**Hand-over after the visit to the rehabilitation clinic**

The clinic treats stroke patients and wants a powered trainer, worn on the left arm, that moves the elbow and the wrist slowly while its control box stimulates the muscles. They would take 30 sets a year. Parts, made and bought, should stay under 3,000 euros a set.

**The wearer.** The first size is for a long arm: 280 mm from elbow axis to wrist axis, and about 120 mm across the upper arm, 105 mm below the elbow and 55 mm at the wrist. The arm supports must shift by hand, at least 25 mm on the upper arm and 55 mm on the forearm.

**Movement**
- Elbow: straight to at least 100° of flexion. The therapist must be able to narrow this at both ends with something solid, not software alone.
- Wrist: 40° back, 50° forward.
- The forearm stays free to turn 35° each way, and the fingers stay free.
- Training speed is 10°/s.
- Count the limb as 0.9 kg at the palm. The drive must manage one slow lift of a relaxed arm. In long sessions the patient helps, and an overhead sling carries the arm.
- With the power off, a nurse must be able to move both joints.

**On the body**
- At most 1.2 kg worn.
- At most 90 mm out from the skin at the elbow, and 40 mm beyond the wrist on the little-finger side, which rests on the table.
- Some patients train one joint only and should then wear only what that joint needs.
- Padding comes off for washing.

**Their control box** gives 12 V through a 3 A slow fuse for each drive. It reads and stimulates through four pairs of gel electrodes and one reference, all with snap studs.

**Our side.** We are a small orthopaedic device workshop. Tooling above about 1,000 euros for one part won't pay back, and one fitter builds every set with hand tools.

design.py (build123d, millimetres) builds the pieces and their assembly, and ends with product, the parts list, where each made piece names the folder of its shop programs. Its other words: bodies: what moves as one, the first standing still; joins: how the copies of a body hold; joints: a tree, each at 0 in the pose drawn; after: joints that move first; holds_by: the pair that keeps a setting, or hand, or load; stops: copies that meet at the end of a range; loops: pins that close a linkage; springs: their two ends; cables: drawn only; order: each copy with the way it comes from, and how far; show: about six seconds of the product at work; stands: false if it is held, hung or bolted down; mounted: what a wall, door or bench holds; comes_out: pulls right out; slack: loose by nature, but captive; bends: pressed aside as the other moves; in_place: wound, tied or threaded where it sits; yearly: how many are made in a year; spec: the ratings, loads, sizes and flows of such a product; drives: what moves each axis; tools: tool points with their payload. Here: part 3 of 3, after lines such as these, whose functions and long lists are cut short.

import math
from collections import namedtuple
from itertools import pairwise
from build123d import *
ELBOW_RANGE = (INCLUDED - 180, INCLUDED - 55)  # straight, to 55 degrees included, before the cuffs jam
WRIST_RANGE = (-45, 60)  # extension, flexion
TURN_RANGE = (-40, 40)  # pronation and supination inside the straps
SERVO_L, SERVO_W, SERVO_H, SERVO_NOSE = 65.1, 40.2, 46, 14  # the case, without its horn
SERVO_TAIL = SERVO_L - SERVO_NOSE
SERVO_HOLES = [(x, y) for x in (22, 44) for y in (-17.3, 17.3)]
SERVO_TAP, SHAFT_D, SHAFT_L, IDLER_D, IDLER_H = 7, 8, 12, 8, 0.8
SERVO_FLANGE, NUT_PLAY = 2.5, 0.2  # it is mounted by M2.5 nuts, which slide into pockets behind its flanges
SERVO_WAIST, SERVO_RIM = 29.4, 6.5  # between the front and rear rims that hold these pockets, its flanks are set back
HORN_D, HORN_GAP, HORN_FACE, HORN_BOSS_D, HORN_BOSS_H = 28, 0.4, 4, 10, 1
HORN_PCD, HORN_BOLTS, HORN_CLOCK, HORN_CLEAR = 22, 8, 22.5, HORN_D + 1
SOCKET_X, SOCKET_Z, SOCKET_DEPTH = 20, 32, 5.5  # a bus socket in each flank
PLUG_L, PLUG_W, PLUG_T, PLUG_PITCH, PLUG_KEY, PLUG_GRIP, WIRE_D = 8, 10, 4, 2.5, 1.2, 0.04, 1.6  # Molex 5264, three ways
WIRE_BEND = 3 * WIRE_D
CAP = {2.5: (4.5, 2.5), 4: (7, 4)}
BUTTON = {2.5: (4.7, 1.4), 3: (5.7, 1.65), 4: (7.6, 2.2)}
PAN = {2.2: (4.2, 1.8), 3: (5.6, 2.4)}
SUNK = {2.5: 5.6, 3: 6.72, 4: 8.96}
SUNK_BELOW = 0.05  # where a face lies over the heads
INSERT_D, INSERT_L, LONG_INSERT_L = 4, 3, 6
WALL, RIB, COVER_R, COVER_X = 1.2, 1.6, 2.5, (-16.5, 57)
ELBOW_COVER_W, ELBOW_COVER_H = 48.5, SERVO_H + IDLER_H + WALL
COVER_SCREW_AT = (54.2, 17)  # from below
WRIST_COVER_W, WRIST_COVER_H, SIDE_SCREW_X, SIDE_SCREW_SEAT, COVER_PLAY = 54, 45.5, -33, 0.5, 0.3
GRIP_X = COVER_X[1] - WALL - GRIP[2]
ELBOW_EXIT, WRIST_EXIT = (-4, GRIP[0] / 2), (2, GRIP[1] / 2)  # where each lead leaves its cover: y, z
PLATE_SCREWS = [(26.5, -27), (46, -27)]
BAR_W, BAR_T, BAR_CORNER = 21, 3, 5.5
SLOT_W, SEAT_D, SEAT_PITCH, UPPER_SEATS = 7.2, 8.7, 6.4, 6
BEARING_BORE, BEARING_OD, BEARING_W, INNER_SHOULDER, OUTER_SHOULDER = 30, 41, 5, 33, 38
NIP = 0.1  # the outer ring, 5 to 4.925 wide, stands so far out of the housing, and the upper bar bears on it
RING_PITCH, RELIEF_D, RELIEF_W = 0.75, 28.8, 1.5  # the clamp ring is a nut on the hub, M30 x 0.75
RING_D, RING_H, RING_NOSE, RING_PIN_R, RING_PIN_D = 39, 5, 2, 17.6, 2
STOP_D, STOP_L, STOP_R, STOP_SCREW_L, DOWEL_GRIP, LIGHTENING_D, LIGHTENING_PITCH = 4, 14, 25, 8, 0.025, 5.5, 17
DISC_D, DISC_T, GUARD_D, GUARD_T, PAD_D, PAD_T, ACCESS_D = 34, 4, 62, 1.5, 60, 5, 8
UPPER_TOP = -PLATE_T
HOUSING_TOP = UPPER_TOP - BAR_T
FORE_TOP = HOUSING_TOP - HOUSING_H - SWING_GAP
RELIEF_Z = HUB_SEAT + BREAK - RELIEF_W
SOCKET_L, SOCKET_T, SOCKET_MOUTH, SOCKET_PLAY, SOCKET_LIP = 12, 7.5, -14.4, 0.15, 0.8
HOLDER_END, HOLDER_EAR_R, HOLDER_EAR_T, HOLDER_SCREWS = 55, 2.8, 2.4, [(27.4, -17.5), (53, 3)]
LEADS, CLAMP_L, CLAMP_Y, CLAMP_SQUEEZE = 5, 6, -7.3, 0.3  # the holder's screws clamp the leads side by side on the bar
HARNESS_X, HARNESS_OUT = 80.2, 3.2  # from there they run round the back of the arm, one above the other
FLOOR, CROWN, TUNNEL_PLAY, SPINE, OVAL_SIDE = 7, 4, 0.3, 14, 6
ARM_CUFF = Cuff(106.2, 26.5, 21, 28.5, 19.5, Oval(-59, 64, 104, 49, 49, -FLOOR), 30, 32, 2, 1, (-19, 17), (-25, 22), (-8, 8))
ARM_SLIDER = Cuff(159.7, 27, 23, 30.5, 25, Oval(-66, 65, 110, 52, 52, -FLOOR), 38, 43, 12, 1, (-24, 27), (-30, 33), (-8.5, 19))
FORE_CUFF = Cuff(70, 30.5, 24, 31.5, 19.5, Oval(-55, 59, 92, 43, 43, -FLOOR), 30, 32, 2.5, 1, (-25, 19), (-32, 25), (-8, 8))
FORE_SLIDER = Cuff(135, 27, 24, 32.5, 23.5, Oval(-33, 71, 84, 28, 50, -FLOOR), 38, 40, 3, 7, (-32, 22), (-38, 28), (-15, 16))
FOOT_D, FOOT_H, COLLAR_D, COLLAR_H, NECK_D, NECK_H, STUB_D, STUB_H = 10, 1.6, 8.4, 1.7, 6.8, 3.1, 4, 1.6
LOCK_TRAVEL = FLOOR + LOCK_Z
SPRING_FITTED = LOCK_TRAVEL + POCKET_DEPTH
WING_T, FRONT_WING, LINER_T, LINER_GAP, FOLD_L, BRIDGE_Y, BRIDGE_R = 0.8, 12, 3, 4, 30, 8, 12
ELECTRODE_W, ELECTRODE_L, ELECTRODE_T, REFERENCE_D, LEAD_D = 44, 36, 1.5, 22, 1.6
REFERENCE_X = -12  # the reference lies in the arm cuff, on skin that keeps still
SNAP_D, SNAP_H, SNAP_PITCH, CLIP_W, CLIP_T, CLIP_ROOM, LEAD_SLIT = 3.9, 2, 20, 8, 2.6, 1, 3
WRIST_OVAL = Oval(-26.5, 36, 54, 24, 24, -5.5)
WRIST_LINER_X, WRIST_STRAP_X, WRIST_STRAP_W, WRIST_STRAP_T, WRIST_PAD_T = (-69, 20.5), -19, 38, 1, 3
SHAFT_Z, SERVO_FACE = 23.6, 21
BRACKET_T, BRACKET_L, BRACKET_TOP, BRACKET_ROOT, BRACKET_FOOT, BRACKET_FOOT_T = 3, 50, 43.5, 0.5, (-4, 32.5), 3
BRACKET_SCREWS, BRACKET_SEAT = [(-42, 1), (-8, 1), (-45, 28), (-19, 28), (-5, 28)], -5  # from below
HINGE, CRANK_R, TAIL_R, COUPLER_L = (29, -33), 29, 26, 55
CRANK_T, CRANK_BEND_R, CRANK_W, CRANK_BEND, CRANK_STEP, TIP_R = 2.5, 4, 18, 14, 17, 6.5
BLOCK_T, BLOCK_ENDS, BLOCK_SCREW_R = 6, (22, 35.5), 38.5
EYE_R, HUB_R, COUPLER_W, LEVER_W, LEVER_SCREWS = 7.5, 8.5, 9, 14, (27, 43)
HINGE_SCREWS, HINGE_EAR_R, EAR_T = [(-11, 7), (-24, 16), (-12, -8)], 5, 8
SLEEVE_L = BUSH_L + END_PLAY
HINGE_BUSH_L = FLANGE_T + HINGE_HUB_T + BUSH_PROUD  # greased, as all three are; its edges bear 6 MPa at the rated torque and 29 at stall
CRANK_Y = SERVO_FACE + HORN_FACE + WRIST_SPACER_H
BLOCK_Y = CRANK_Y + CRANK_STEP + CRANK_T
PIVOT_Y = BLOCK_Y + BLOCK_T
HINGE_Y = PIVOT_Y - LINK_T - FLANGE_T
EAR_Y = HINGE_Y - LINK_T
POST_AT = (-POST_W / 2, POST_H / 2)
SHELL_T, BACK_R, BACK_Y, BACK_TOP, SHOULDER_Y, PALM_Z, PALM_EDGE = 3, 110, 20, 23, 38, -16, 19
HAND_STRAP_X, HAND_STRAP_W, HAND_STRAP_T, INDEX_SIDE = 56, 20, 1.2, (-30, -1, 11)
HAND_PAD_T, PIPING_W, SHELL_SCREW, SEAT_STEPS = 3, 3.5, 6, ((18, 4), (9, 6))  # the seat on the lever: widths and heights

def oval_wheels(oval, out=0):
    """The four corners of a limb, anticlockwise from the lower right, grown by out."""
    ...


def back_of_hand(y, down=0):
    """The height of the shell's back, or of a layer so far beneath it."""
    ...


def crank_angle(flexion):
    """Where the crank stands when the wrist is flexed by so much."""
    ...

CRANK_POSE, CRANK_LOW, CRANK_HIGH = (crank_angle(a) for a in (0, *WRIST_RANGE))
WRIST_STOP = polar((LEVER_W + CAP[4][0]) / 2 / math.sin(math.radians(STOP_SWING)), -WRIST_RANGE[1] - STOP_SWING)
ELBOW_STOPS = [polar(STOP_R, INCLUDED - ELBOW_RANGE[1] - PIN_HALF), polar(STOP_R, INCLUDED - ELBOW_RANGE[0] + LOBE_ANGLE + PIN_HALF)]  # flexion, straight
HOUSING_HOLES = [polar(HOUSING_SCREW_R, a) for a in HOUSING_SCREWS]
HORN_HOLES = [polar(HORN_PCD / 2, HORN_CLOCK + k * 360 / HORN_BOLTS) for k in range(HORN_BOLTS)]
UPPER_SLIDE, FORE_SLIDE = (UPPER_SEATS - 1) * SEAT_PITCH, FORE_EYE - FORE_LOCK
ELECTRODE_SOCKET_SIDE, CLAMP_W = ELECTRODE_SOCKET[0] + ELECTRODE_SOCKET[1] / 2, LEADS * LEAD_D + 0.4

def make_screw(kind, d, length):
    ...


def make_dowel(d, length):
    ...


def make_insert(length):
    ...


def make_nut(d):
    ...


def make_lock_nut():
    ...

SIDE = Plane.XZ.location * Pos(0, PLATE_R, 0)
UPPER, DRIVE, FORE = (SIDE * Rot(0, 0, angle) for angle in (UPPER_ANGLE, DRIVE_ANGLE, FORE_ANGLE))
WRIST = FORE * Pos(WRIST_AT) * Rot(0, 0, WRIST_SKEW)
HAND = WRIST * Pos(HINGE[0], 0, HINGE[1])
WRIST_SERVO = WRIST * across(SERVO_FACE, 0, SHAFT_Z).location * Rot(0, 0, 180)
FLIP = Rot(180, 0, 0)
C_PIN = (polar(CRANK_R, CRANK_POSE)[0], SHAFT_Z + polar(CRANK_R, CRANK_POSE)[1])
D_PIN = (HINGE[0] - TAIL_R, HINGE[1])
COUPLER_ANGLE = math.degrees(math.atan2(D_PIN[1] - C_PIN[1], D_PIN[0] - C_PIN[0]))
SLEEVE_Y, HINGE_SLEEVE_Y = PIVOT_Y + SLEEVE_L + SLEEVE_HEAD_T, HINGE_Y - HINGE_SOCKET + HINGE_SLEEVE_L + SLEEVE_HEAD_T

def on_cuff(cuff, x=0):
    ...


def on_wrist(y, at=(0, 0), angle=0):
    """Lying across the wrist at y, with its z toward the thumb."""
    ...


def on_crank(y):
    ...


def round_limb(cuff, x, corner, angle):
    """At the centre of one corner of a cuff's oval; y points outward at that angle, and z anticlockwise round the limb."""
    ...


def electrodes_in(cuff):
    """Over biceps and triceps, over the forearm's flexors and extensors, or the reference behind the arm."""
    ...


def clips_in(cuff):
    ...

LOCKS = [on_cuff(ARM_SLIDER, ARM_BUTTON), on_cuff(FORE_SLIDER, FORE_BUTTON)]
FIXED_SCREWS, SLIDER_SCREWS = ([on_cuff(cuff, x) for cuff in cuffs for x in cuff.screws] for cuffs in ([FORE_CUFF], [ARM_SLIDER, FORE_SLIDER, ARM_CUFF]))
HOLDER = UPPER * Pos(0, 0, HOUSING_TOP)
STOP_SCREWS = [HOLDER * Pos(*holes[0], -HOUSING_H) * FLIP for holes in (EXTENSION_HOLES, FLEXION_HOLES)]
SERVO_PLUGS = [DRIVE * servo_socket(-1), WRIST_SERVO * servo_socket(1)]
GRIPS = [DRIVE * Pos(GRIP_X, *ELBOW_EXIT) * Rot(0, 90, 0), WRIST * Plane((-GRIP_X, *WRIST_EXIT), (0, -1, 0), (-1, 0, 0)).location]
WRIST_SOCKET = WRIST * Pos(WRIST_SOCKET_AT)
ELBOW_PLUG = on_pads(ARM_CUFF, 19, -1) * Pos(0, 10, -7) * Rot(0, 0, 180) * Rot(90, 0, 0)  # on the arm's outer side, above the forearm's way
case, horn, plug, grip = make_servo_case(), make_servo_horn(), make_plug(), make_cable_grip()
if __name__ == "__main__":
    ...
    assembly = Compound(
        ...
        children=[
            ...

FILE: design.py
            *[place * grip for place in GRIPS],  # Cable grip
            *[HOLDER * Pos(x, y, -NIP - STOP_L) * make_dowel(STOP_D, STOP_L) for x, y in ELBOW_STOPS],  # Elbow stop pin
            *[place * make_screw(CAP, 4, STOP_SCREW_L) for place in (*STOP_SCREWS, on_wrist(HINGE_Y, HINGE) * Pos(WRIST_STOP) * FLIP)],  # Stop screw
            *[on_wrist(EAR_Y, HINGE) * Pos(p) * make_nut(4) for p in ((0, 0), WRIST_STOP)],  # Hinge plate nut
            *[place * Pos(x, y, SERVO_FLANGE) * make_nut(2.5) for place in (DRIVE, WRIST_SERVO) for x, y in SERVO_HOLES],  # Servo nut
            *[place * Pos(0, 0, -FLOOR) * FLIP * make_insert(INSERT_L) for place in SLIDER_SCREWS],  # Insert
            *[on_wrist(EAR_Y, HINGE) * Pos(p) * FLIP * make_insert(LONG_INSERT_L) for p in HINGE_SCREWS],  # Long insert
            *[DRIVE * Pos(x, y, UPPER_TOP + SUNK_BELOW) * FLIP * make_screw(SUNK, 2.5, 8) for x, y in SERVO_HOLES[:2]],  # Front servo screw
            *[DRIVE * Pos(x, y, HOUSING_TOP) * FLIP * make_screw(CAP, 2.5, 12) for x, y in SERVO_HOLES[2:]],  # Rear servo screw
            *[UPPER * Pos(x, y, UPPER_TOP - SUNK_BELOW) * make_screw(SUNK, 3, 8) for x, y in HOUSING_HOLES],  # Housing screw
            *[FORE * Pos(x, y, FORE_TOP - BAR_T) * FLIP * make_screw(CAP, 2.5, 18) for x, y in HORN_HOLES],  # Elbow horn screw
            FORE * Pos(0, 0, FORE_TOP - BAR_T - DISC_T) * FLIP * make_screw(SUNK, 4, 10),  # Disc screw-1
            DRIVE * Pos(*COVER_SCREW_AT, UPPER_TOP) * FLIP * make_screw(PAN, 2.2, 9.5),  # Cover foot screw-1
            *[place * Pos(0, 0, -FLOOR - WING_T) * FLIP * make_screw(BUTTON, 3, 8) for place in FIXED_SCREWS],  # Cuff screw
            *[place * Pos(0, 0, -FLOOR - WING_T) * FLIP * make_screw(BUTTON, 3, 4) for place in SLIDER_SCREWS],  # Wing screw
            *[WRIST * Pos(x, y, BRACKET_SEAT) * FLIP * make_screw(SUNK, 3, 8) for x, y in BRACKET_SCREWS],  # Bracket screw
            *[WRIST_SERVO * Pos(x, y, -BRACKET_T) * FLIP * make_screw(BUTTON, 2.5, 8) for x, y in SERVO_HOLES],  # Wrist servo screw
            *[on_crank(CRANK_Y + CRANK_T) * Pos(p) * FLIP * make_screw(CAP, 2.5, 12) for p in HORN_HOLES],  # Wrist horn screw
            *[on_wrist(HINGE_Y, HINGE) * Pos(p) * FLIP * make_screw(SUNK, 3, 10) for p in HINGE_SCREWS],  # Link screw
            *[on_wrist(PIVOT_Y + SHELL_SCREW, HINGE) * Pos(x, 0) * FLIP * make_screw(SUNK, 3, 10) for x in LEVER_SCREWS],  # Link screw
            on_wrist(HINGE_Y, POST_AT) * FLIP * make_screw(SUNK, 4, 12),  # Post screw-1
            on_wrist(HINGE_SLEEVE_Y, HINGE) * FLIP * make_screw(BUTTON, 4, 20),  # Hinge screw-1
            on_wrist(SLEEVE_Y, D_PIN) * FLIP * make_screw(BUTTON, 4, 10),  # Pivot screw-1
            on_wrist(SLEEVE_Y, C_PIN) * FLIP * make_screw(BUTTON, 4, 20),  # Crank pin screw-1
            on_crank(BLOCK_Y - CRANK_T) * Pos(BLOCK_SCREW_R, 0) * make_screw(BUTTON, 3, 12),  # Block screw-1
            on_crank(BLOCK_Y - CRANK_T) * Pos(CRANK_R, 0) * make_lock_nut(),  # Crank pin nut-1
            on_wrist(WRIST_COVER_W / 2 + SIDE_SCREW_SEAT, (SIDE_SCREW_X, SHAFT_Z)) * FLIP * make_screw(BUTTON, 3, 6),  # Side screw-1
            *[DRIVE * Pos(p) * make_screw(BUTTON, 2.5, 5) for p in PLATE_SCREWS],  # Plate screw
            *[HOLDER * Pos(x, y, -HOLDER_EAR_T) * FLIP * make_screw(BUTTON, 2.5, 5) for x, y in HOLDER_SCREWS],  # Plate screw
            *[place * make_screw(PAN, 3, 6) for place in (DRIVE * Pos(0, 0, ELBOW_COVER_H), on_wrist(-WRIST_COVER_W / 2, (0, SHAFT_Z)))],  # Cover screw
        ]
    )


def spot(frame, *point):
    return list((frame * Pos(point)).position)


def way(frame, *direction):
    return list((Vector(spot(frame, *direction)) - frame.position).normalized())


def copies(name, *numbers):
    return [f"{name}-{k}" for k in numbers or (1,)]


def lead(d, *points, shift=0):
    """A cable through points (body, frame, place, heading, side); shift moves it toward side, to lie beside its fellows."""
    through = [[body, list(Vector(spot(frame, *at)) + (Vector(way(frame, *side[0])) * shift if side else Vector())), way(frame, *heading)] for body, frame, at, heading, *side in points]
    return {"d": d, "finish": "black rubber", "through": through}


X, Y, Z, BACK = (1, 0, 0), (0, 1, 0), (0, 0, 1), (-1, 0, 0)
CLOCKWISE = (0, 0, -1)
FLANK = SERVO_WAIST / 2 - SOCKET_DEPTH + PLUG_L + WIRE_BEND  # how far out a lead lies once it has turned toward its servo's tail
BEHIND = SERVO_TAIL + WIRE_D / 2 + 0.1
ELBOW_LEAD = [  # down the servo's flank, round its tail and out over the near strap
    ("upper arm", SERVO_PLUGS[0], (PLUG_L, 0, 0), X, Z),
    ("upper arm", DRIVE, (SOCKET_X + WIRE_BEND, -FLANK, SOCKET_Z), X, Z),
    ("upper arm", DRIVE, ((SOCKET_X + BEHIND) / 2, -FLANK, (SOCKET_Z + ELBOW_EXIT[1]) / 2), (1, 0, -3), (3, 0, 1)),
    ("upper arm", DRIVE, (BEHIND - WIRE_BEND, -FLANK, ELBOW_EXIT[1]), X, Z),
    *(("upper arm", DRIVE, (BEHIND, y, ELBOW_EXIT[1]), Y, Z) for y in (WIRE_BEND - FLANK, ELBOW_EXIT[0] - WIRE_BEND)),
    *(("upper arm", DRIVE, (BEHIND + WIRE_BEND + x, *ELBOW_EXIT), X, Z) for x in (0, 2)),
    ("upper arm", UPPER, (94, 24, 8), (2, 2, -0.3), (1, -1, 1.4)),
    ("upper arm", UPPER, (106, 35, 5), (2, 1.4, -0.9), (1, -0.8, 1)),
    ("loose plug", ELBOW_PLUG, (PLUG_L, 0, 0), BACK, Z),
]

WRIST_LEAD = [  # under the servo, over the bracket's foot, and out round the little-finger side
    ("wrist", SERVO_PLUGS[1], (PLUG_L, 0, 0), X, Z),
    ("wrist", WRIST_SERVO, (SOCKET_X + WIRE_BEND, FLANK, SOCKET_Z), X, Z),
    ("wrist", WRIST, (-36, -10, WRIST_EXIT[1]), (-1, 0.3, 0), (-0.3, -1, 0)),
    ("wrist", WRIST, (-44, -4, WRIST_EXIT[1]), (-1, 1.2, 0), (-1.2, -1, 0)),
    *(("wrist", WRIST, (-x, *WRIST_EXIT), BACK, (0, -1, 0)) for x in (GRIP_X, COVER_X[1] + 1)),
    ("wrist", WRIST, (-73, 20, -2), (-1, 1.6, -1), (-1, -0.6, 0)),
    ("wrist", WRIST, (-83, 40, -30), (0, 0.2, -1), BACK),
    ("wrist", WRIST, (-70, 36, -58), (0.8, -0.6, -0.7), (-1, -0.6, -0.6)),
    ("loose socket", WRIST_SOCKET, (0, SOCKET_L, -SOCKET_T / 2), (0, -1, 0), BACK),
]


def by_limb(body, cuff, x, corner, angle, out, heading):
    """A point of a cable, x from the elbow and so far outside a cuff's oval."""
    return body, round_limb(cuff, x - cuff.at, corner, angle), (0, oval_wheels(cuff.oval)[corner][2] + out, 0), heading


def to_electrode_socket(layer):
    """One place in the bundle: round the back of the arm, with slack for the slide, and through the holder's clamp."""
    y, z = CLAMP_Y + (layer - (LEADS - 1) / 2) * LEAD_D, (CLAMP_SQUEEZE - LEAD_D) / 2
    round_arm = [by_limb("upper arm", ARM_CUFF, HARNESS_X - back, 2, angle, HARNESS_OUT - layer * LEAD_D + lift, CLOCKWISE) for angle, lift, back in ((170, 2, 0), (135, 2, 10), (100, 0, 20))]
    return round_arm + [("upper arm", HOLDER, (x, y, z - drop), BACK) for x, drop in ((HOLDER_END, 0), (HOLDER_END - CLAMP_L, 0), (ELECTRODE_SOCKET_SIDE, 1))]


def from_clip(body, cuff, k):
    """Out of a clip's end and along the slit toward the elbow, to the liner's edge."""
    edge = cuff.liner[0] - sum(cuff.liner) / 2 + WIRE_BEND * (cuff is ARM_SLIDER)
    return [(body, clips_in(cuff)[k], (x, 0, CLIP_T / 2), BACK) for x in (-(SNAP_PITCH + CLIP_W) / 2, edge)]


def between_liners(*places, out=-WING_T - LINER_T / 2):
    """In the gap between the upper arm's two liners, anticlockwise."""
    x = (ARM_CUFF.at + ARM_CUFF.liner[1] + ARM_SLIDER.at + ARM_SLIDER.liner[0]) / 2
    return [by_limb("arm slider", ARM_CUFF, x, *at, out, Z) for at in places]


def under_strap(angle):
    """Across the arm cuff's liner on its back flap, where the strap holds a lead down in the foam."""
    return [by_limb("arm slider", ARM_CUFF, ARM_CUFF.at + x, 3, angle, -LEAD_D / 2, BACK) for x in (ARM_CUFF.wing[1], ARM_CUFF.wing[0] - 2)]


def past_elbow(layer):
    """A slack loop across the inner end of the elbow's axis."""
    return [
        ("forearm", FORE, (2, 8 + 2 * layer, -118), (-1, -1, 0)),
        ("upper arm", UPPER, (36, -22 - 2 * layer, -113), (1, -0.6, 0.3)),
        by_limb("upper arm", ARM_CUFF, HARNESS_X - 3, 3, 200, HARNESS_OUT - layer * LEAD_D + 2, (0.3, 0, -1)),
        *to_electrode_socket(layer),
    ]


ELECTRODE_LEADS = [  # biceps, triceps, reference, wrist flexors, wrist extensors; none crosses a cuff's opening
    [*from_clip("arm slider", ARM_SLIDER, 0), *between_liners((0, -20), (1, 0), (1, 45), (1, 90), (2, 90), (2, 135), (2, 180)), *between_liners((3, 200), out=0), *under_strap(208), *to_electrode_socket(0)],
    [*from_clip("arm slider", ARM_SLIDER, 1), *under_strap(214), *to_electrode_socket(1)],
    [*(("arm slider", clips_in(ARM_CUFF)[0], (x, 0, CLIP_T / 2), BACK) for x in (-CLIP_W / 2, ARM_CUFF.liner[0] - REFERENCE_X)), *to_electrode_socket(2)],
    [*from_clip("forearm", FORE_CUFF, 0), *past_elbow(3)],
    [*from_clip("forearm", FORE_CUFF, 1), *(by_limb("forearm", FORE_CUFF, 31, *at, 1, CLOCKWISE) for at in ((1, 35), (0, 0), (0, -40))), *past_elbow(4)],
]

GREEN, WHITE, BRIGHT, DARK = "#4cc22e paint", "white paint", "stainless steel", "#3a3d43 plastic"
ALU, STRONG_ALU, HARD_STEEL = "aluminium 6061-T6", "aluminium 7075-T6", "stainless steel 420"
CUFFS = {"Arm cuff": ARM_CUFF, "Arm slider": ARM_SLIDER, "Forearm cuff": FORE_CUFF, "Forearm slider": FORE_SLIDER}
TABS = {"Arm cuff": "#17181c plastic", "Arm slider": "#2a2536 plastic", "Forearm slider": "#9aa0ab plastic"}
MADE = {
    "Elbow plate": (ALU, "black paint"),
    "Upper bar": (ALU, WHITE),
    "Forearm bar": (ALU, WHITE),
    "Bearing housing": (ALU, "black anodised aluminium"),
    "Elbow hub": (ALU, "aluminium"),
    "Clamp ring": (ALU, "aluminium"),
    "Horn shim": ("stainless steel 304", BRIGHT),
    **{name: ("PA12", "black plastic") for name in ("Pad disc", "Socket holder")},
    "Elbow pad": ("foam", DARK),
    "Elbow cover": ("PA12", WHITE),
    **{name: ("PA12", GREEN) for name in (*CUFFS, "Lock button", "Wrist saddle")},
    "Lock pin": ("stainless steel 303", BRIGHT),
    "Lock spring": ("stainless steel 304", BRIGHT),
    **{f"{name} wing": ("PP", "white plastic") for name in CUFFS},
    **{f"{name} liner": ("foam", "#1f4fa8 plastic" if name == "Forearm slider" else "#23283a plastic") for name in CUFFS},
    **{f"{name} liner binding": ("fabric", "#63676e plastic") for name in CUFFS},
    **{f"{name} strap": ("fabric", "#b4bcc8 plastic") for name in CUFFS},
    **{f"{name} strap pad": ("foam", DARK) for name in CUFFS},
    **{f"{name} strap binding": ("fabric", "#50555e plastic") for name in CUFFS},
    **{f"{name} hook tab": ("fabric", colour) for name, colour in TABS.items()},
    **{name: ("fabric", "#63676e plastic") for name in ("Crease binding", "Tongue binding", "Wrist liner binding")},
    "Cable grip": ("rubber EPDM", "black rubber"),
    "Servo bracket": (STRONG_ALU, "aluminium"),
    "Wrist cover": ("PA12", WHITE),
    "Wrist liner": ("foam", "#26282d plastic"),
    "Wrist strap": ("fabric", "#26282d plastic"),
    "Wrist strap pad": ("foam", "#26282d plastic"),
    "Horn spacer": (ALU, "aluminium"),
    "Crank": (HARD_STEEL, BRIGHT),
    "Crank block": (ALU, "aluminium"),
    **{name: (STRONG_ALU, "aluminium") for name in ("Coupler", "Hand lever", "Hinge plate")},
    **{name: ("phosphor bronze", "phosphor bronze") for name in ("Pivot bush", "Hinge bush")},
    **{name: (HARD_STEEL, BRIGHT) for name in ("Pivot sleeve", "Hinge sleeve")},
    "Hand shell": ("PA12", WHITE),
    "Hand pad": ("foam", DARK),
    "Hand pad binding": ("fabric", "#63676e plastic"),
    "Hand strap": ("fabric", "#22263a plastic"),
}
STANDARD = {  # every screw that ends in metal goes in with medium thread locker
    "Insert": f"INSERT M3x{INSERT_L}",
    "Long insert": f"INSERT M3x{LONG_INSERT_L}",
    "Front servo screw": "ISO10642 M2.5x8",
    "Rear servo screw": "ISO4762 M2.5x12",
    "Servo nut": "ISO4032 M2.5",
    "Stop screw": f"ISO4762 M4x{STOP_SCREW_L}",
    "Housing screw": "ISO10642 M3x8",
    "Elbow horn screw": "ISO4762 M2.5x18",
    "Disc screw": "ISO10642 M4x10",
    "Cover foot screw": "TAPPING 2.2x9.5",
    "Cuff screw": "ISO7380 M3x8",
    "Wing screw": "ISO7380 M3x4",
    "Bracket screw": "ISO10642 M3x8",
    "Wrist servo screw": "ISO7380 M2.5x8",
    "Wrist horn screw": "ISO4762 M2.5x12",
    "Link screw": "ISO10642 M3x10",
    "Post screw": "ISO10642 M4x12",
    "Hinge screw": "ISO7380 M4x20",
    "Hinge plate nut": "ISO4032 M4",
    "Pivot screw": "ISO7380 M4x10",
    "Block screw": "ISO7380 M3x12",
    "Crank pin screw": "ISO7380 M4x20",
    "Crank pin nut": "ISO10511 M4",
    "Side screw": "ISO7380 M3x6",
    "Plate screw": "ISO7380 M2.5x5",
    "Cover screw": "ISO7045 M3x6",
}
SERVO = "Dynamixel MX-106T bus servo 12 V 5.2 A 8.4 Nm, spur gearbox 225:1, 12-bit encoder"
BEARING, SMALL_BEARING = "crossed roller bearing RAU3005 30x41x5", "flanged ball bearing F6800-2Z 10x19x5"
ELECTRODE = "self-adhesive gel electrode pair for EMG and stimulation, with two snap studs"


def tapped(d, pitch, x, y, start, end):
    return {"male": False, "d": d, "pitch": pitch, "from": [x, y, start], "to": [x, y, end]}


def ring_thread(male, start, end):
    return {"threads": [{"male": male, "d": BEARING_BORE, "pitch": RING_PITCH, "from": [0, 0, start], "to": [0, 0, end]}]}


def padding(name):
    other = "Crease binding-1" if name == "Forearm cuff" else f"{name} liner binding-2"
    return [f"{name} wing-1", f"{name} liner-1", f"{name} liner binding-1", other]


def strapping(name):
    return [*copies(f"{name} strap"), *copies(f"{name} strap pad", 1, 2), *copies(f"{name} strap binding", 1, 2), *(copies(f"{name} hook tab") if name in TABS else [])]


def seams(name):
    pairs = [("liner-1", "wing-1"), *((f"{a}-{k}", b.format(k)) for k in (1, 2) for a, b in (("strap pad", "strap-1"), ("strap binding", "strap pad-{}")))]
    pairs += [("hook tab-1", f"strap pad-{k}") for k in (1, 2) if name in TABS]
    return [[f"{name} {a}", f"{name} {b}", "sew"] for a, b in pairs] + [[binding, f"{name} liner-1", "sew"] for binding in padding(name)[2:]] + [[f"{name} strap-1", f"{name}-1", "sew"]]


def put(names, frame, direction, travel):
    return {"put": names, "from": way(frame, *direction), "travel": travel}


IN, OUT, ULNAR, RADIAL = (0, 0, -1), Z, Y, (0, -1, 0)


def dress(name, frame, screws):
    """The steps that line a cuff."""
    return [
        put(copies(f"{name} wing"), frame, IN, 20),
        put(screws, frame, IN, 12),
        *({"put": [copy], "in_place": "wound"} for copy in padding(name)[1:]),
    ]


def thread(name):
    """A strap is threaded as one, with its pads, bindings and tab on it; they are listed one by one"""
    return [{"put": [copy], "in_place": "threaded"} for copy in strapping(name)]


def servo_with_nuts(k, frame):
    """The nuts slide in from each flank."""
    first = (k - 1) * len(SERVO_HOLES)
    return [{"put": [f"Servo case-{k}", f"Servo horn-{k}"]}, *(put(copies("Servo nut", first + n, first + n + 2), frame, (0, side, 0), 8) for n, side in ((1, -1), (2, 1)))]


def clip_on(electrode, clip, place):
    return [{"group": electrode + " clipped", "steps": [{"put": [electrode]}, put([clip], place, Y, 5)]}, put([f"@{electrode} clipped"], place, (0, -1, 0), 10)]


PAIRS = list(zip(copies("Arm electrode", 1, 2) + copies("Forearm electrode", 1, 2), electrodes_in(ARM_SLIDER) + electrodes_in(FORE_CUFF)))
WRIST_RATIO = math.sin(math.radians(COUPLER_ANGLE)) * TAIL_R / (math.sin(math.radians(COUPLER_ANGLE - CRANK_POSE)) * CRANK_R)
BEST_RATIO = max(abs(crank_angle(a + 1) - crank_angle(a)) for a in range(*WRIST_RANGE))
STALL, LASTING, SERVO_SPEED = 8.4, 1.7, 270  # N m at stall, a fifth of it without a pause, degrees a second; training runs at 10
END_FLOAT = (SEAT_D - NECK_D) / 2
SCREW_OUT = 32 * 360  # the turns that would carry the flexion screw clear of the elbow pad
HAND_FORCE = 1000 * STALL * BEST_RATIO / HAND_STRAP_X
EXTRAS = {**{f"{name} wing": {"flexible": True} for name in CUFFS}, "Elbow hub": ring_thread(True, 0, RELIEF_Z), "Clamp ring": ring_thread(False, 0, RING_H)}

product = {
    "name": "Powered elbow and wrist trainer",
    "yearly": 30,
    "pieces": {
        **{name: {"folder": name.lower().replace(" ", "_"), "material": material, "finish": finish, **EXTRAS.get(name, {})} for name, (material, finish) in MADE.items()},
        **{name: {"bought": size, **({"finish": BRIGHT} if name.endswith(("screw", "nut")) else {})} for name, size in STANDARD.items()},
        "Elbow stop pin": {"bought": f"hardened and ground stainless dowel pin ISO 8734 C1, {STOP_D} x {STOP_L}", "finish": BRIGHT, "material": HARD_STEEL},
        "Servo case": {"bought": SERVO, "finish": "black plastic", "grams": 143, "threads": [tapped(3, 0.5, 0, 0, SERVO_H + IDLER_H, SERVO_H + IDLER_H - SERVO_TAP)]},
        "Servo horn": {"bought": SERVO, "finish": "aluminium", "grams": 10, "threads": [tapped(2.5, 0.45, x, y, -HORN_FACE, -HORN_GAP) for x, y in HORN_HOLES]},
        "Bearing inner ring": {"bought": BEARING, "finish": "steel", "material": "bearing steel 100Cr6", "grams": 8},
        "Bearing outer ring": {"bought": BEARING, "finish": "steel", "material": "bearing steel 100Cr6", "grams": 13},
        "Crank bearing inner ring": {"bought": SMALL_BEARING, "finish": "steel", "material": "bearing steel 100Cr6", "grams": 2},
        "Crank bearing outer ring": {"bought": SMALL_BEARING, "finish": "steel", "material": "bearing steel 100Cr6", "grams": 4},
        "Servo plug": {"bought": "Molex 5264 keyed plug, 3 ways", "finish": "white plastic", "material": "PA6", "grams": 0.5},
        "Arm electrode": {"bought": ELECTRODE + ", upper arm", "finish": "#3f8fd8 plastic", "material": "fabric", "grams": 3},
        "Forearm electrode": {"bought": ELECTRODE + ", forearm", "finish": "#3f8fd8 plastic", "material": "fabric", "grams": 3},
        "Reference electrode": {"bought": "self-adhesive gel reference electrode 22 mm, with a snap stud", "finish": "#3f8fd8 plastic", "material": "fabric", "grams": 1},
        "Electrode clip": {"bought": "low-profile twin snap clip for electrodes, with shielded twin lead", "finish": "black plastic", "material": "PA6", "grams": 1},
        "Reference clip": {"bought": "low-profile snap clip for electrodes, with shielded lead", "finish": "black plastic", "material": "PA6", "grams": 0.5},
        "Electrode socket": {"bought": "touch-proof keyed connector socket, 10 ways, side entry", "finish": "black plastic", "material": "PC", "grams": 2},
        "Wrist socket": {"bought": "keyed latching in-line connector socket, 3 ways, 8 A", "finish": "black plastic", "material": "PA6", "grams": 1.5},
    },
    "bodies": {
        "upper arm": ["Elbow plate-1"],
        "arm slider": [
            *("Arm slider-1", "Lock spring-1", *padding("Arm slider"), *strapping("Arm slider"), *copies("Arm electrode", 1, 2), *copies("Electrode clip", 1, 2)),
            *("Arm cuff-1", "Reference electrode-1", "Reference clip-1", *padding("Arm cuff"), *strapping("Arm cuff"), *copies("Insert", 1, 2, 5, 6), *copies("Wing screw", 1, 2, 5, 6)),
        ],
        "arm button": ["Lock pin-1", "Lock button-1"],
        "flexion screw": ["Stop screw-2"],
        "forearm": [
            *("Forearm bar-1", "Servo horn-1", "Horn shim-1", "Elbow hub-1", "Bearing inner ring-1", "Clamp ring-1", "Pad disc-1", "Disc screw-1", "Elbow pad-1", "Forearm cuff-1"),
            *(*copies("Elbow horn screw", *range(1, HORN_BOLTS + 1)), *copies("Cuff screw", 1, 2), *copies("Forearm electrode", 1, 2), *copies("Electrode clip", 3, 4), *padding("Forearm cuff"), *strapping("Forearm cuff")),
        ],
        "forearm slider": ["Forearm slider-1", "Tongue binding-1", *padding("Forearm slider"), *strapping("Forearm slider"), *copies("Insert", 3, 4), *copies("Wing screw", 3, 4), "Lock spring-2"],
        "forearm button": ["Lock pin-2", "Lock button-2"],
        "wrist": [
            *("Wrist saddle-1", "Servo bracket-1", "Servo case-2", "Servo plug-2", "Cable grip-2", "Wrist cover-1", "Cover screw-2", "Side screw-1", "Wrist liner-1", "Wrist liner binding-1", "Wrist strap-1", "Wrist strap pad-1"),
            *("Hinge plate-1", "Crank bearing outer ring-1", "Post screw-1", "Hinge sleeve-1", "Hinge screw-1", "Stop screw-3", *copies("Hinge plate nut", 1, 2)),
            *(*copies("Bracket screw", 1, 2, 3, 4, 5), *copies("Wrist servo screw", 1, 2, 3, 4), *copies("Servo nut", 5, 6, 7, 8), *copies("Long insert", 1, 2, 3), *copies("Link screw", 1, 2, 3)),
        ],
        "crank": [
            *("Crank-1", "Servo horn-2", "Horn spacer-1", "Crank bearing inner ring-1", "Crank block-1", "Block screw-1", "Pivot sleeve-2", "Crank pin screw-1", "Crank pin nut-1"),
            *copies("Wrist horn screw", *range(1, HORN_BOLTS + 1)),
        ],
        "loose plug": ["Servo plug-3"],
        "loose socket": ["Wrist socket-1"],
        "coupler": ["Coupler-1", *copies("Pivot bush", 1, 2)],
        "hand": ["Hand lever-1", "Hinge bush-1", "Pivot sleeve-1", "Pivot screw-1", "Hand shell-1", "Hand pad-1", "Hand pad binding-1", "Hand strap-1", *copies("Link screw", 4, 5)],
    },
    "joins": [
        ["Bearing outer ring-1", "Bearing housing-1", "press"],
        ["Bearing inner ring-1", "Elbow hub-1", "press"],
        ["Crank bearing inner ring-1", "Horn spacer-1", "glue"],  # medium-strength anaerobic retaining compound, against the stem's shoulder
        *([pin, "Bearing housing-1", "press"] for pin in copies("Elbow stop pin", 1, 2)),
        ["Arm cuff-1", "Arm slider-1", "glue"],  # in the dovetail
        # The knurled inserts are melted in
        *([f"Insert-{k}", ("Arm slider-1", "Forearm slider-1", "Arm cuff-1")[(k - 1) // 2], "press"] for k in range(1, 7)),
        *([insert, "Wrist saddle-1", "press"] for insert in copies("Long insert", 1, 2, 3)),
        ["Hinge bush-1", "Hand lever-1", "press"],
        *([bush, "Coupler-1", "press"] for bush in copies("Pivot bush", 1, 2)),
        *([f"Lock button-{k}", f"Lock pin-{k}", "glue"] for k in (1, 2)),
        *([f"Servo plug-{k}", f"Servo case-{k}", "press"] for k in (1, 2)),  # held by its friction lock and pulled by hand
        # Bindings and each strap's fixed end are sewn. Liners, pads, tabs and each strap's free end hold by hook and loop,
        # so that straps are set to the wearer and all padding comes off to be washed; a strap's layers, which grip, are drawn 0.2 apart
        *(seam for name in CUFFS for seam in seams(name)),
        ["Tongue binding-1", "Forearm slider liner-1", "sew"],
        ["Wrist liner binding-1", "Wrist liner-1", "sew"],
        # What is glued on is hook tape; these three pads peel off it, which bares the screws beneath
        ["Elbow pad-1", "Pad disc-1", "glue"],
        ["Wrist liner-1", "Wrist saddle-1", "glue"],
        ["Hand pad-1", "Hand shell-1", "glue"],
        ["Wrist strap-1", "Wrist saddle-1", "sew"],
        ["Wrist strap pad-1", "Wrist strap-1", "sew"],
        ["Hand pad binding-1", "Hand pad-1", "sew"],
        ["Hand strap-1", "Hand shell-1", "sew"],
        # The electrodes stick to the skin by their gel, and the padding presses on them
        *([f"{limb} electrode-{k}", f"{limb} {cuff} liner-1", "glue"] for limb, cuff in (("Arm", "slider"), ("Forearm", "cuff")) for k in (1, 2)),
        ["Reference electrode-1", "Arm cuff liner-1", "glue"],
        # The clips are pushed on to the studs and pulled off by hand, so each electrode is changed by itself; the studs' barbs are left off
        *([f"Electrode clip-{k}", electrode, "press"] for k, (electrode, place) in enumerate(PAIRS, 1)),
        ["Reference clip-1", "Reference electrode-1", "press"],
    ],
    "joints": [
        {"name": "elbow", "type": "hinge", "on": "upper arm", "moves": "forearm", "at": spot(SIDE, 0, 0, HOUSING_TOP - BEARING_W / 2), "axis": way(SIDE, *IN), "range": list(ELBOW_RANGE), "after": {"flexion screw": SCREW_OUT, "arm cuff slide": UPPER_SLIDE}},
        {"name": "flexion screw", "type": "screw", "on": "upper arm", "moves": "flexion screw", "at": spot(STOP_SCREWS[1], 0, 0, 0), "axis": way(SIDE, *IN), "pitch": 0.7, "range": [0, SCREW_OUT], "comes_out": True, "holds_by": ["Stop screw-2", "Bearing housing-1"]},
        {"name": "arm cuff slide", "type": "slide", "on": "upper arm", "moves": "arm slider", "at": spot(LOCKS[0], 0, 0, 0), "axis": way(UPPER, *X), "range": [-END_FLOAT, UPPER_SLIDE + END_FLOAT], "after": {"arm button": LOCK_TRAVEL}, "holds_by": ["Lock pin-1", "Upper bar-1"]},
        {"name": "arm button", "type": "slide", "on": "arm slider", "moves": "arm button", "at": spot(LOCKS[0], 0, 0, 0), "axis": way(SIDE, *IN), "range": [0, LOCK_TRAVEL]},
        {"name": "forearm cuff slide", "type": "slide", "on": "forearm", "moves": "forearm slider", "at": spot(LOCKS[1], 0, 0, 0), "axis": way(FORE, *X), "range": [-END_FLOAT, FORE_SLIDE + END_FLOAT], "after": {"forearm button": LOCK_TRAVEL}, "holds_by": ["Lock pin-2", "Forearm bar-1"]},
        {"name": "forearm button", "type": "slide", "on": "forearm slider", "moves": "forearm button", "at": spot(LOCKS[1], 0, 0, 0), "axis": way(SIDE, *IN), "range": [0, LOCK_TRAVEL]},
        # Nothing joins the two modules: the wearer's forearm carries the wrist module and is this joint's bearing. On a longer forearm the
        # slider and the wrist module both sit further out, so the one is listed on the other
        {"name": "forearm turn", "type": "hinge", "on": "forearm slider", "moves": "wrist", "at": spot(WRIST, WRIST_STRAP_X, (WRIST_OVAL.left + WRIST_OVAL.right) / 2, HINGE[1]), "axis": way(WRIST, *X), "range": list(TURN_RANGE), "holds_by": "hand"},
        {"name": "wrist", "type": "hinge", "on": "wrist", "moves": "hand", "at": spot(HAND, 0, HINGE_Y + HINGE_BUSH_L / 2, 0), "axis": way(WRIST, *ULNAR), "range": list(WRIST_RANGE)},
        {"name": "wrist servo", "type": "hinge", "on": "wrist", "moves": "crank", "at": spot(WRIST_SERVO, 0, 0, 0), "axis": way(WRIST, *RADIAL), "range": [CRANK_LOW - CRANK_POSE, CRANK_HIGH - CRANK_POSE]},
        {"name": "crank pin", "type": "hinge", "on": "crank", "moves": "coupler", "at": spot(on_wrist(PIVOT_Y + SLEEVE_L / 2, C_PIN), 0, 0, 0), "axis": way(WRIST, *RADIAL)},
        {"name": "plug", "type": "ball", "on": "upper arm", "moves": "loose plug", "at": spot(ELBOW_PLUG, PLUG_L, 0, 0), "axis": way(ELBOW_PLUG, *X), "slack": True},  # it hangs on the elbow servo's lead
        {"name": "socket", "type": "ball", "on": "wrist", "moves": "loose socket", "at": spot(WRIST_SOCKET, 0, SOCKET_L, -SOCKET_T / 2), "axis": way(WRIST_SOCKET, *Y), "slack": True},  # and this on the wrist's
    ],
    "loops": [{"between": ["coupler", "hand"], "at": spot(on_wrist(PIVOT_Y + SLEEVE_L / 2, D_PIN), 0, 0, 0), "axis": way(WRIST, *RADIAL)}],
    "stops": [
        *({"joint": "elbow", "at": at, "between": ["Forearm bar-1", stop]} for at, stop in zip(ELBOW_RANGE, copies("Elbow stop pin", 2, 1))),
        *({"joint": "wrist", "at": at, "between": ["Hand lever-1", "Stop screw-3"]} for at in WRIST_RANGE),
        *({"joint": "arm cuff slide", "at": at, "between": ["Lock pin-1", "Upper bar-1"]} for at in (-END_FLOAT, UPPER_SLIDE + END_FLOAT)),
        *({"joint": "forearm cuff slide", "at": at, "between": ["Lock pin-2", "Forearm bar-1"]} for at in (-END_FLOAT, FORE_SLIDE + END_FLOAT)),
        *({"joint": f"{limb.lower()} button", "at": at, "between": [f"Lock pin-{k}", stop]} for k, limb, bar in ((1, "Arm", "Upper bar-1"), (2, "Forearm", "Forearm bar-1")) for at, stop in ((0, bar), (LOCK_TRAVEL, f"{limb} slider wing-1"))),
    ],
    "bends": [  # only with the flexion screw taken out and the upper cuffs not slid out: past 105 degrees the cuffs then press each other's cloth aside
        *([soft, hard] for soft in padding("Arm cuff")[1:] + strapping("Arm cuff") for hard in ("Forearm bar-1", "Forearm slider-1", "Wing screw-3")),
        *([soft, "Forearm slider-1"] for soft in padding("Arm slider")[1:] + strapping("Arm slider")),
        *([soft, "Arm cuff liner-1"] for soft in padding("Forearm cuff")[1:3] + padding("Forearm slider") + strapping("Forearm slider")),
        *([f"Forearm slider {soft}", "Arm electrode-1"] for soft in ("liner-1", "liner binding-2")),
    ],
    "springs": [{"copy": f"Lock spring-{k}", "from": [f"{limb} slider", spot(place, 0, 0, -FLOOR)], "to": [f"{limb} button", spot(place, 0, 0, SPRING_FITTED - FLOOR)]} for k, (limb, place) in enumerate(zip(("arm", "forearm"), LOCKS), 1)],
    "drives": [
        {"joint": "elbow", "by": ["Servo case-1", "Servo horn-1"], "rated": LASTING, "peak": STALL, "speed": SERVO_SPEED},
        {"joint": "wrist", "by": ["Servo case-2", "Servo horn-2"], "rated": round(LASTING * WRIST_RATIO, 1), "peak": round(STALL * WRIST_RATIO, 1), "speed": round(SERVO_SPEED / WRIST_RATIO)},
    ],
    "tools": [{"on": "Hand shell-1", "at": spot(HAND, HAND_STRAP_X, BACK_Y, 0), "payload_kg": 0.9}],
    # Electrics. The control box stands off the arm and is left out; its three leads, each keyed differently, go to Servo plug-3 and the two sockets.
    #   The soft forearm band, worn only with the wrist module alone, has a socket like the Electrode socket; it is packed loose and left out too.
    #   No wire joins the modules, so either is put on, worn and taken off by itself.
    # Motor rail: 12 V 10.4 A from the box's medical supply, through its latching stop button, which also cuts the stimulator, and a
    #   3 A slow fuse for each servo's lead.
    # Elbow servo: coreless motor, 5.2 A at stall, with bridge, current limit and 12-bit encoder in its case. Return, 12 V and data
    #   run on three 21 AWG wires from Servo plug-3, which goes into a header on the box's lead, to Servo plug-1.
    # Wrist servo: the same, on three wires of its own from the Wrist socket, which latches on to the box's lead, to Servo plug-2.
    # Patient rail: isolated, 80 V pulses of 100 us at 40 Hz, 80 mA at most. Biceps, triceps, wrist flexors and extensors each have an
    #   electrode pair that also senses EMG, on a clip and a shielded twin lead to the Electrode socket; the reference has a lead of its own.
    #   These leads are fastened only in the socket holder's clamp, and lift out of the liners' slits with their clips.
    # The plugs are the servo's own and bear 3 A without a pause, as the fuses do; the servo's overload shut-down ends a stall sooner.
    #   In training its current limit keeps each joint to what the therapist sets.
    # No brake and no fan: the servo's loop holds the arm, and without power each joint can be turned by hand.
    "cables": [
        *(lead(WIRE_D, *ELBOW_LEAD, shift=k * PLUG_PITCH) for k in (-1, 0, 1)),
        *(lead(WIRE_D, *WRIST_LEAD, shift=k * PLUG_PITCH) for k in (-1, 0, 1)),
        *(lead(LEAD_D, *points) for points in ELECTRODE_LEADS),
    ],
    "order": [
        {"put": ["Bearing housing-1"]},
        put([*copies("Elbow stop pin", 1, 2), *copies("Stop screw", 1, 2)], SIDE, IN, 15),
        {"group": "elbow bearing", "steps": [{"put": ["Elbow hub-1"]}, put(["Bearing outer ring-1", "Bearing inner ring-1"], SIDE, IN, 15)]},
        put(["@elbow bearing"], SIDE, OUT, 20),
        put(["Upper bar-1"], SIDE, OUT, 15),
        put(copies("Housing screw", 1, 2, 3), SIDE, OUT, 15),
        put(["Clamp ring-1"], SIDE, IN, 15),
        put(["Horn shim-1"], SIDE, OUT, 10),  # as thick as the hub lies below the bar's face, less what the horn stands out of the plate
        {"group": "elbow servo", "steps": [*servo_with_nuts(1, DRIVE), put(["Elbow plate-1"], SIDE, IN, 15), put(copies("Front servo screw", 1, 2), SIDE, IN, 15)]},
        put(["@elbow servo"], SIDE, OUT, 15),
        put(["Forearm bar-1"], SIDE, IN, 15),
        put(copies("Elbow horn screw", *range(1, HORN_BOLTS + 1)), SIDE, IN, 25),
        put(copies("Rear servo screw", 1, 2), SIDE, IN, 15),
        put(copies("Plate screw", 1, 2), SIDE, OUT, 50),
        {"group": "sockets", "steps": [{"put": ["Socket holder-1"]}, put(["Electrode socket-1"], SIDE, OUT, 10)]},
        put(["@sockets"], SIDE, IN, 20),
        put(copies("Plate screw", 3, 4), SIDE, IN, 20),
        put(["Pad disc-1"], SIDE, IN, 10),
        put(["Disc screw-1"], SIDE, IN, 15),
        put(["Servo plug-1"], SERVO_PLUGS[0], X, 12),
        put(["Cable grip-1"], DRIVE, X, 5),
        put(["Elbow cover-1"], SIDE, OUT, 55),
        put(["Cover screw-1"], SIDE, OUT, 10),
        put(["Cover foot screw-1"], SIDE, IN, 25),
        {"group": "Arm cuff", "steps": [{"put": ["Arm cuff-1"]}, put(copies("Insert", 5, 6), SIDE, IN, 8)]},
        put(["Forearm cuff-1"], FORE, X, 150),
        *(
            step
            for k, (name, frame) in enumerate((("Arm slider", UPPER), ("Forearm slider", FORE)), 1)
            for step in (
                {"group": name, "steps": [{"put": copies(name)}, put(copies("Insert", 2 * k - 1, 2 * k), SIDE, IN, 8), *([put(["@Arm cuff"], SIDE, IN, 15)] if frame is UPPER else [])]},
                put([f"@{name}"], frame, X, 110),
                {"group": f"{name} lock", "steps": [{"put": [f"Lock pin-{k}"]}, put([f"Lock button-{k}"], SIDE, OUT, 5)]},
                put([f"@{name} lock"], SIDE, IN, 15),
                put([f"Lock spring-{k}"], SIDE, IN, 12),
            )
        ),
        *dress("Arm cuff", UPPER, copies("Wing screw", 5, 6)),
        *dress("Arm slider", UPPER, copies("Wing screw", 1, 2)),
        *dress("Forearm cuff", FORE, copies("Cuff screw", 1, 2)),
        *dress("Forearm slider", FORE, copies("Wing screw", 3, 4)),
        {"put": ["Tongue binding-1"], "in_place": "wound"},  # sewn on beforehand
        put(["Elbow pad-1"], SIDE, IN, 10),
        *(step for k, (electrode, place) in enumerate(PAIRS, 1) for step in clip_on(electrode, f"Electrode clip-{k}", place)),
        *clip_on("Reference electrode-1", "Reference clip-1", electrodes_in(ARM_CUFF)[0]),
        *(step for name in CUFFS for step in thread(name)),
        put(["Servo plug-3"], UPPER, Y, 10),
        {
            "group": "wrist module",
            "steps": [
                {"put": ["Servo bracket-1"]},
                {"group": "wrist servo", "steps": [*servo_with_nuts(2, WRIST_SERVO), put(["Servo plug-2"], SERVO_PLUGS[1], X, 12)]},
                put(["@wrist servo"], WRIST, RADIAL, 40),
                put(copies("Wrist servo screw", 1, 2, 3, 4), WRIST, ULNAR, 12),  # tightened once the hinge plate is on
                put(["Horn spacer-1"], WRIST, ULNAR, 30),
                put(["Crank-1"], WRIST, ULNAR, 25),
                put(copies("Wrist horn screw", *range(1, HORN_BOLTS + 1)), WRIST, ULNAR, 20),
                put(["Crank bearing outer ring-1", "Crank bearing inner ring-1"], WRIST, ULNAR, 8),
                {"group": "saddle", "steps": [{"put": ["Wrist saddle-1"]}, put([*copies("Long insert", 1, 2, 3), "Hinge plate nut-1"], WRIST, ULNAR, 8)]},
                put(["@saddle"], WRIST, IN, 15),
                put(copies("Bracket screw", 1, 2, 3, 4, 5), WRIST, IN, 20),
                {
                    "group": "hinge plate",
                    "steps": [
                        {"put": ["Hinge plate-1"]},
                        put(["Stop screw-3"], WRIST, ULNAR, 10),
                        put(["Hinge plate nut-2"], WRIST, RADIAL, 6),
                    ],
                },
                put(["@hinge plate"], WRIST, ULNAR, 12),
                put([*copies("Link screw", 1, 2, 3), "Post screw-1"], WRIST, ULNAR, 14),
                put(["Cable grip-2"], WRIST, BACK, 5),
                put(["Wrist cover-1"], WRIST, OUT, 50),
                put(["Cover screw-2"], WRIST, RADIAL, 10),
                put(["Side screw-1"], WRIST, ULNAR, 14),
                {"group": "hand", "steps": [{"put": ["Hand lever-1"]}, put(["Hinge bush-1"], WRIST, RADIAL, 14), put(["Hand shell-1"], WRIST, ULNAR, 4), put(copies("Link screw", 4, 5), WRIST, ULNAR, 12)]},
                put(["@hand"], WRIST, ULNAR, 6),
                put(["Hinge sleeve-1"], WRIST, ULNAR, 15),
                put(["Hinge screw-1"], WRIST, ULNAR, 22),
                put(["Crank block-1"], WRIST, ULNAR, 10),
                put(["Block screw-1"], WRIST, RADIAL, 14),
                {"group": "coupler", "steps": [{"put": ["Coupler-1"]}, put(copies("Pivot bush", 1, 2), WRIST, RADIAL, 8)]},
                put(["@coupler"], WRIST, ULNAR, 8),
                put(copies("Pivot sleeve", 1, 2), WRIST, ULNAR, 8),
                put(["Pivot screw-1", "Crank pin screw-1"], WRIST, ULNAR, 22),
                put(["Crank pin nut-1"], WRIST, RADIAL, 6),
                put(["Hand pad-1"], WRIST, IN, 8),
                put(["Hand pad binding-1"], WRIST, IN, 8),
                {"put": ["Hand strap-1"], "in_place": "threaded"},
                {"put": ["Wrist liner-1"], "in_place": "wound"},
                {"put": ["Wrist liner binding-1"], "in_place": "wound"},
                {"put": ["Wrist strap-1"], "in_place": "threaded"},
                {"put": ["Wrist strap pad-1"], "in_place": "wound"},
                put(["Wrist socket-1"], WRIST, IN, 10),
            ],
        },
        put(["@wrist module"], WRIST, X, 40),  # the two modules meet only on the wearer
    ],
    "show": [
        {"move": {"elbow": ELBOW_RANGE[0] + 5}, "seconds": 1.8},
        {"move": {"wrist": WRIST_RANGE[0] + 2}, "seconds": 0.9},
        {"move": {"wrist": WRIST_RANGE[1] - 2}, "seconds": 1.4},
        {"move": {"elbow": 0, "wrist": 0}, "seconds": 1.9},
    ],
    "stands": False,
    "mounted": ["Arm cuff liner-1"],  # it is worn: the upper arm holds both of its cuffs
    "spec": {
        "grams": 900,
        "volts": 12,
        "loads": [  # a servo at stall, and the limb pushing back
            *({"joint": joint, "newton_metres": round(STALL * ratio, 1)} for joint, ratio in (("elbow", 1), ("wrist servo", 1), ("wrist", BEST_RATIO))),
            *({"on": f"{name}-1", "newtons": round(1000 * STALL / cuff.at), "way": way(on_cuff(cuff), *Y)} for name, cuff in CUFFS.items()),
            {"on": "Hand shell-1", "newtons": round(HAND_FORCE), "way": way(HAND, *Z), "at": spot(HAND, HAND_STRAP_X, BACK_Y, back_of_hand(BACK_Y, SHELL_T))},
        ],
    },
}
